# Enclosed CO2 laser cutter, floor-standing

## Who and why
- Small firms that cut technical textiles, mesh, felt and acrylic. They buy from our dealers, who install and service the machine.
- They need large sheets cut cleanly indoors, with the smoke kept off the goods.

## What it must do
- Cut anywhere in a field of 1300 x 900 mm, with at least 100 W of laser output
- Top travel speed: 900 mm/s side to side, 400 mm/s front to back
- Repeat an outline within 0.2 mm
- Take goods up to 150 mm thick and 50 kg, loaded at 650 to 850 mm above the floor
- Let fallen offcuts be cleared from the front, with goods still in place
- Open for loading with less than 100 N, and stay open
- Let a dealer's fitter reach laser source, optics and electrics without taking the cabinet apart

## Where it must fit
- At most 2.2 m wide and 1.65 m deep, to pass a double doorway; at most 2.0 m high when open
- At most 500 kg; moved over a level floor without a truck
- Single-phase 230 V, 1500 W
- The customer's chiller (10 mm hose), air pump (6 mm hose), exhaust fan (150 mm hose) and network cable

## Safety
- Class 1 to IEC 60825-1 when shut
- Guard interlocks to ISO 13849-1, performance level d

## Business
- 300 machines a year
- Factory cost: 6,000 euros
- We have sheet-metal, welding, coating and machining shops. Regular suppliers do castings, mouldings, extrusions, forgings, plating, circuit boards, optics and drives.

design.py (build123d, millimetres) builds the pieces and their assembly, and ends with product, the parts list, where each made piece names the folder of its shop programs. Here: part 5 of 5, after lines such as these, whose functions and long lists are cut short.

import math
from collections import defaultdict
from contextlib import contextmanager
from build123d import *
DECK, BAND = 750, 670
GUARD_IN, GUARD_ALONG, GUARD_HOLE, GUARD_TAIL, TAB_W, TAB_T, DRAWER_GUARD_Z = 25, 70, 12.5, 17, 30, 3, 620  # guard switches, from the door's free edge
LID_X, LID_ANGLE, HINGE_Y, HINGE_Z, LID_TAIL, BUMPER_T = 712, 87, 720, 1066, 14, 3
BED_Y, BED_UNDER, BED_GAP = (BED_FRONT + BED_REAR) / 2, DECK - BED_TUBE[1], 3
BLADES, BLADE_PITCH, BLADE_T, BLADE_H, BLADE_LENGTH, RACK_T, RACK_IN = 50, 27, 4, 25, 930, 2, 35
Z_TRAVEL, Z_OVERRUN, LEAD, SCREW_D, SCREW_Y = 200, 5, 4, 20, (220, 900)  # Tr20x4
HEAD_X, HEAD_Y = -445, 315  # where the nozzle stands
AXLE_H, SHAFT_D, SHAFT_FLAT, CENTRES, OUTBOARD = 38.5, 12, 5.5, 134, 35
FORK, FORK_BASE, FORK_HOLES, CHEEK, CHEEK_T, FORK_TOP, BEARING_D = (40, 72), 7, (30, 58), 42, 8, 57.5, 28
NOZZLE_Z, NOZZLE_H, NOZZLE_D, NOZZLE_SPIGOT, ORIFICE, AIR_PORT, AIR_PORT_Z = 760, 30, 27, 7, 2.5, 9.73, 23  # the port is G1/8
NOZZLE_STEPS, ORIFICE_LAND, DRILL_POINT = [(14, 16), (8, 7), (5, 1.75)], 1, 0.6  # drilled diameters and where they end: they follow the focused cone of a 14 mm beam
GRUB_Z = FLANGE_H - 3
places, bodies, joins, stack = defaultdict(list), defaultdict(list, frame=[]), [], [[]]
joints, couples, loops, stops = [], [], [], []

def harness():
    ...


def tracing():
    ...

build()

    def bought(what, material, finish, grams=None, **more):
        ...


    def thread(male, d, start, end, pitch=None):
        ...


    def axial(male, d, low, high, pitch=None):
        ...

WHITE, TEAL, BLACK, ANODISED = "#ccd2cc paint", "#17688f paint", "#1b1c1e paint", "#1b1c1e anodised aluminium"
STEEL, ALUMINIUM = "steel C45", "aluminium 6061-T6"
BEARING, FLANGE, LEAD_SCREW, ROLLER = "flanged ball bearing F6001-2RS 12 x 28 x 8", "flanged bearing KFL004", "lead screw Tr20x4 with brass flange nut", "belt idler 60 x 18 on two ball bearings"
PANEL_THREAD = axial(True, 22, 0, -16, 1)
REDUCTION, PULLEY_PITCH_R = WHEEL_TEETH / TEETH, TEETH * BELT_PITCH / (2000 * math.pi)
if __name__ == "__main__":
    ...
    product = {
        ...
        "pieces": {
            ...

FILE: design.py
            "Flange bearing housing": bought(FLANGE, "zinc", "zinc steel", 130),
            "Flange bearing insert": bought(FLANGE, "bearing steel 100Cr6", "steel", 60, threads=[thread(False, 4, (SCREW_D / 2, 0, GRUB_Z), (14.5, 0, GRUB_Z))]),
            "Lead screw": bought(LEAD_SCREW, STEEL, "steel", 900),
            "Lead nut": bought(LEAD_SCREW, "phosphor bronze", "brass"),
            "Roller core": bought(ROLLER, STEEL, "steel"),
            "Roller shell": bought(ROLLER, ALUMINIUM, "aluminium"),
            "Home sensor": bought("inductive proximity switch with five-way head, range 8 mm, 24 V NPN", "ABS", "#e07b1a plastic", 20),
            "Lid switch": bought("magnetic safety switch 24 V, two contacts, range 10 mm", "ABS", "black plastic", 20),
            "Guard switch": bought("magnetic safety switch M12 x 1, 24 V, two contacts, range 6 mm", "PA6-GF30", "black plastic", 15, threads=axial(True, 12, 0, -GUARD_TAIL, 1)),
            "Chain link": bought("drag chain link 12 x 22, R42", "PA6", "black plastic"),
            "Chain anchor": bought("drag chain end bracket, bored", "PA6", "black plastic"),
            "Chain driver": bought("drag chain end bracket, pinned", "PA6", "black plastic"),
            "Laser tube": bought("sealed CO2 laser tube 130 W, 80 x 1600, water-cooled", "glass", "clear", 4200),
            "Tube liner": bought("firm EPDM foam strip 15 x 8, self-adhesive", "foam", "black rubber"),
            "Anode cap": bought("high-voltage cap", "silicone", "red rubber"),
            "Mirror": bought("silicon laser mirror 25 x 3, gold-coated", "silicon", "gold", 4),
            "Lens": bought("zinc selenide lens 20 mm, focal length 50.8", "zinc selenide", "#e8a020 plastic", 3),
            "Pointer": bought("red laser pointer module 5 V 5 mW", "brass C360", "brass", 4),
            "Air fitting": bought("push-in fitting G1/8 for 6 mm hose", "brass C360", "#2f4fd0 plastic", 10, threads=axial(True, AIR_PORT, 0, -6, 0.907)),
            "Air valve": bought("in-line flow valve for 6 mm hose", "PBT-GF30", "#3a4fe0 plastic", 14),
            "Bulkhead": bought("bulkhead hose barb 10 mm, M14 x 1", "brass C360", "brass", threads=axial(True, 14, 0, -12, 1)),
            "Air bulkhead": bought("bulkhead push-in union for 6 mm hose, M14 x 1", "brass C360", "brass", threads=axial(True, 14, 0, -17, 1)),
            "Port nut": bought("thin nut M14 x 1", "brass C360", "brass", threads=axial(False, 14, 0, 4, 1)),
            "Flow switch": bought("water flow switch 24 V, push-in", "PP", "white plastic", 60),
            "Ring nut": bought("ring nut M22 x 1", "PA6", "black plastic", threads=axial(False, 22, 0, 5, 1)),
            "Reset button": bought("lit push button 22 mm 24 V, one changeover and one make contact", "PC", "#f2d63a plastic", 30, threads=PANEL_THREAD),
            "Laser button": bought("lit latching push button 22 mm 24 V", "PC", "#c4f2e0 plastic", 30, threads=PANEL_THREAD),
            "Key switch": bought("key switch 22 mm 24 V 6 A", "PA6", "black plastic", 60, threads=PANEL_THREAD),
            "Emergency stop": bought("emergency stop button 22 mm 24 V 6 A", "PA6", "red plastic", 50, threads=PANEL_THREAD),
            "Data socket": bought("Ethernet panel socket 22 mm", "PA6", "black plastic", 25, threads=PANEL_THREAD),
            "Relay socket": bought("panel socket 22 mm, four poles, 24 V 5 A", "PA6", "black plastic", 25, threads=PANEL_THREAD),
            "Mains inlet": bought("snap-in mains inlet IEC C14 with switch and fuse, 250 V 10 A", "PA6", "black plastic", 30),
            "Control panel": bought("laser controller keypad with display, 24 V", "ABS", "#8fb0d0 plastic", 280),
            "Work light": bought("LED work light 24 V 5 W", "PC", "white plastic", 120),
            "Fan": bought("fan 80 x 25, 24 V 3 W", "PBT-GF30", "black plastic", 80),
            "Controller": bought("DSP laser motion controller 24 V, with a 5 V supply for the pointer", ALUMINIUM, "#9aa0a0 paint", 650),
            "Stepper driver": bought("three-phase stepper driver 50 V 8 A", ALUMINIUM, BLACK, 280),
            "Motor supply": bought("switching power supply 36 V 10 A", ALUMINIUM, "aluminium", 1100),
            "Logic supply": bought("switching power supply 24 V 4.5 A", ALUMINIUM, "aluminium", 450),
            "Laser supply": bought("CO2 laser power supply 230 V, 35 kV 30 mA", ALUMINIUM, "#2a55a0 paint", 3000),
            "Mains filter": bought("mains filter 250 V 10 A", STEEL, "zinc steel", 220),
            "Contactor": bought("contactor 230 V 18 A, coil 24 V, with two auxiliary make contacts", "PA6", "#d8d8d0 plastic", 340),
            "Relay": bought("relay in socket, coil 24 V, contacts 250 V 16 A", "PA6", "#c8b070 plastic", 90),
            "Terminal strip": bought("double-deck terminal strip, 48 poles with earth terminals, 20 A", "PA6", "#d86a20 plastic", 240),
            "Breaker": bought("circuit breaker C10 with residual current trip", "PA6", "white plastic", 260),
            "Mounting rail": bought("mounting rail 35 x 7.5, 500 long", STEEL, "zinc steel"),
            "Wiring duct": bought("slotted wiring duct 40 x 45", "PVC", "#a8b0bc plastic"),
            "Work sheet": bought("polypropylene fabric sheet, the work", "PP", "#dfe4ea plastic", 600, prop=True),
        },
        # The shafts are a light press in their 6001 bearings, whose bores are 0 to 0.008 under size; the pulleys slide on
        "tolerances": {name: {"general": "ISO 2768-mK", "features": [{"at": [SHAFT_D / 2, 0, (FORK[0] - CHEEK_T) / 2], "size": "js6", "ra": 0.8}]}
                       for name in ("Idler shaft", "Drive shaft", "Centre shaft")},
        "bodies": bodies,
        # Set screws, strut studs, hinge pins, the mirrors' spring screws and all screws on gantry and head go in with medium thread locker
        "joins": joins,
        "joints": joints,
        "stops": stops,
        "loops": loops,
        "couples": couples,
        # Forces at the axes: motor torque through the belts, or through the lead screws at 30% efficiency
        "drives": [{"joint": "x", "by": ["X motor stator-1", "X motor rotor-1"], "rated": round(0.6 * REDUCTION / PULLEY_PITCH_R), "peak": int(0.9 * REDUCTION / PULLEY_PITCH_R), "speed": 900},
                   {"joint": "y", "by": ["Y motor stator-1", "Y motor rotor-1"], "rated": round(1.0 * REDUCTION / PULLEY_PITCH_R), "peak": int(1.5 * REDUCTION / PULLEY_PITCH_R), "speed": 400},
                   {"joint": "z", "by": ["Z motor stator-1", "Z motor rotor-1"], "rated": round(3 * 0.3 * 2000 * math.pi / LEAD), "peak": int(4 * 0.3 * 2000 * math.pi / LEAD), "speed": 10}],
        "tools": [{"on": "Nozzle-1", "at": [HEAD_X, HEAD_Y, NOZZLE_Z], "payload_kg": 0}, {"on": "Blade-25", "at": [0, BED_Y, DECK], "payload_kg": 50}],
        # 230 V, 10 A: inlet > breaker > two filters. Filter 2 feeds the 24 V supply; filter 1 feeds the contactor, which feeds
        #   the 36 V supply and, through relay 1, the laser supply. Live is brown, neutral blue.
        # Stop circuit: 24 V > key switch > emergency stop > terminal strip. From there the contactor's coil is fed through the reset button's make contact,
        #   with its own auxiliary contact 13-14 beside that, so it holds itself; the interlock board is fed from the same terminal. Stop or key drops both,
        #   and releasing them starts nothing until Reset is pressed. Auxiliary contact 23-24 tells the controller, which ends the job and must be homed again.
        # Earth: inlet > its own stud on the bare plate, which carries the units' cases and the earth terminals; from these a wire each to a
        #   stud on the frame, the hood, the tube cover and both lower doors. The upper doors and the lid lie near 36 V at most.
        # 36 V, 10 A: three drivers of 8 A peak, whose 50 V leave room for what braking feeds back. Driver 1 > Y chain > X beam > X motor (5.6 A); driver 2 > tube bay > Y motor (5.8 A);
        #   driver 3 > left bay > Z motor (5.8 A); each by a shielded 4 x 0.75 cable. No brakes or encoders: the lift's screws lock themselves.
        # 24 V, 4.5 A: controller, keypad, four inductive switches (X home, Y home, bed at the top, bed at the bottom), pointer (at 5 V from the controller),
        #   work lights, fan, three relays, interlock board; each sensor, switch, button, light and the fan has a sheathed cable of 4 mm with two to seven cores.
        # Guards: lid, both upper doors, tube cover, lift door and drawer each have a switch with two contacts, chained at the terminal strip into two channels.
        # Interlock board: channel A lies in the feed of two relays, channel B and the flow switch in their return. The reset button's changeover contact latches
        #   them with one pulse from a capacitor, so a stuck button can't. Their contacts, in series with each other and with the laser button, close the laser
        #   supply's enable loop. Relay 1 and the controller's pause input lie beside their coils: an open guard also takes the mains off the laser supply and halts the axes.
        # The dry contacts of relays 2 and 3 reach the relay socket, and start the air pump and the exhaust, which stand outside with the chiller.
        # 35 kV, 30 mA: red lead to the anode cap, black return from the output end. Water enters low at the anode and leaves high through the flow switch.
        # Air: bulkhead > Y chain > X beam > X chain > flow valve > nozzle.
        # Cables are tied to the chains' end brackets and hoses to their barbs; the ties and the plugs at the units aren't drawn
        "cables": harness(),
        # Clinch nuts and studs are pressed into the single sheets, and each weldment is coated before anything is screwed to it
        "order": stack[0],
        "show": [{"move": {"z": -120}, "seconds": 0.9}, {"move": {"z": 0}, "seconds": 0.9}, *tracing(), {"move": {"lid": LID_ANGLE}, "seconds": 1.2}, {"light": True, "seconds": 0.3}, {"move": {"lid": 0}, "seconds": 1}],
        "carries": [{"on": [f"Blade-{k + 1}" for k in range(BLADES)], "newtons": 500}],
        "spec": {"grams": 420000, "volts": 230, "watts": 1500,
                 "flows": [{"of": "air", "bar": 1, "in": [HEAD_X + NOZZLE_D / 2 + 14, HEAD_Y, NOZZLE_Z + AIR_PORT_Z], "out": [HEAD_X, HEAD_Y, NOZZLE_Z + ORIFICE_LAND / 2], "bore": 2}]},
    }
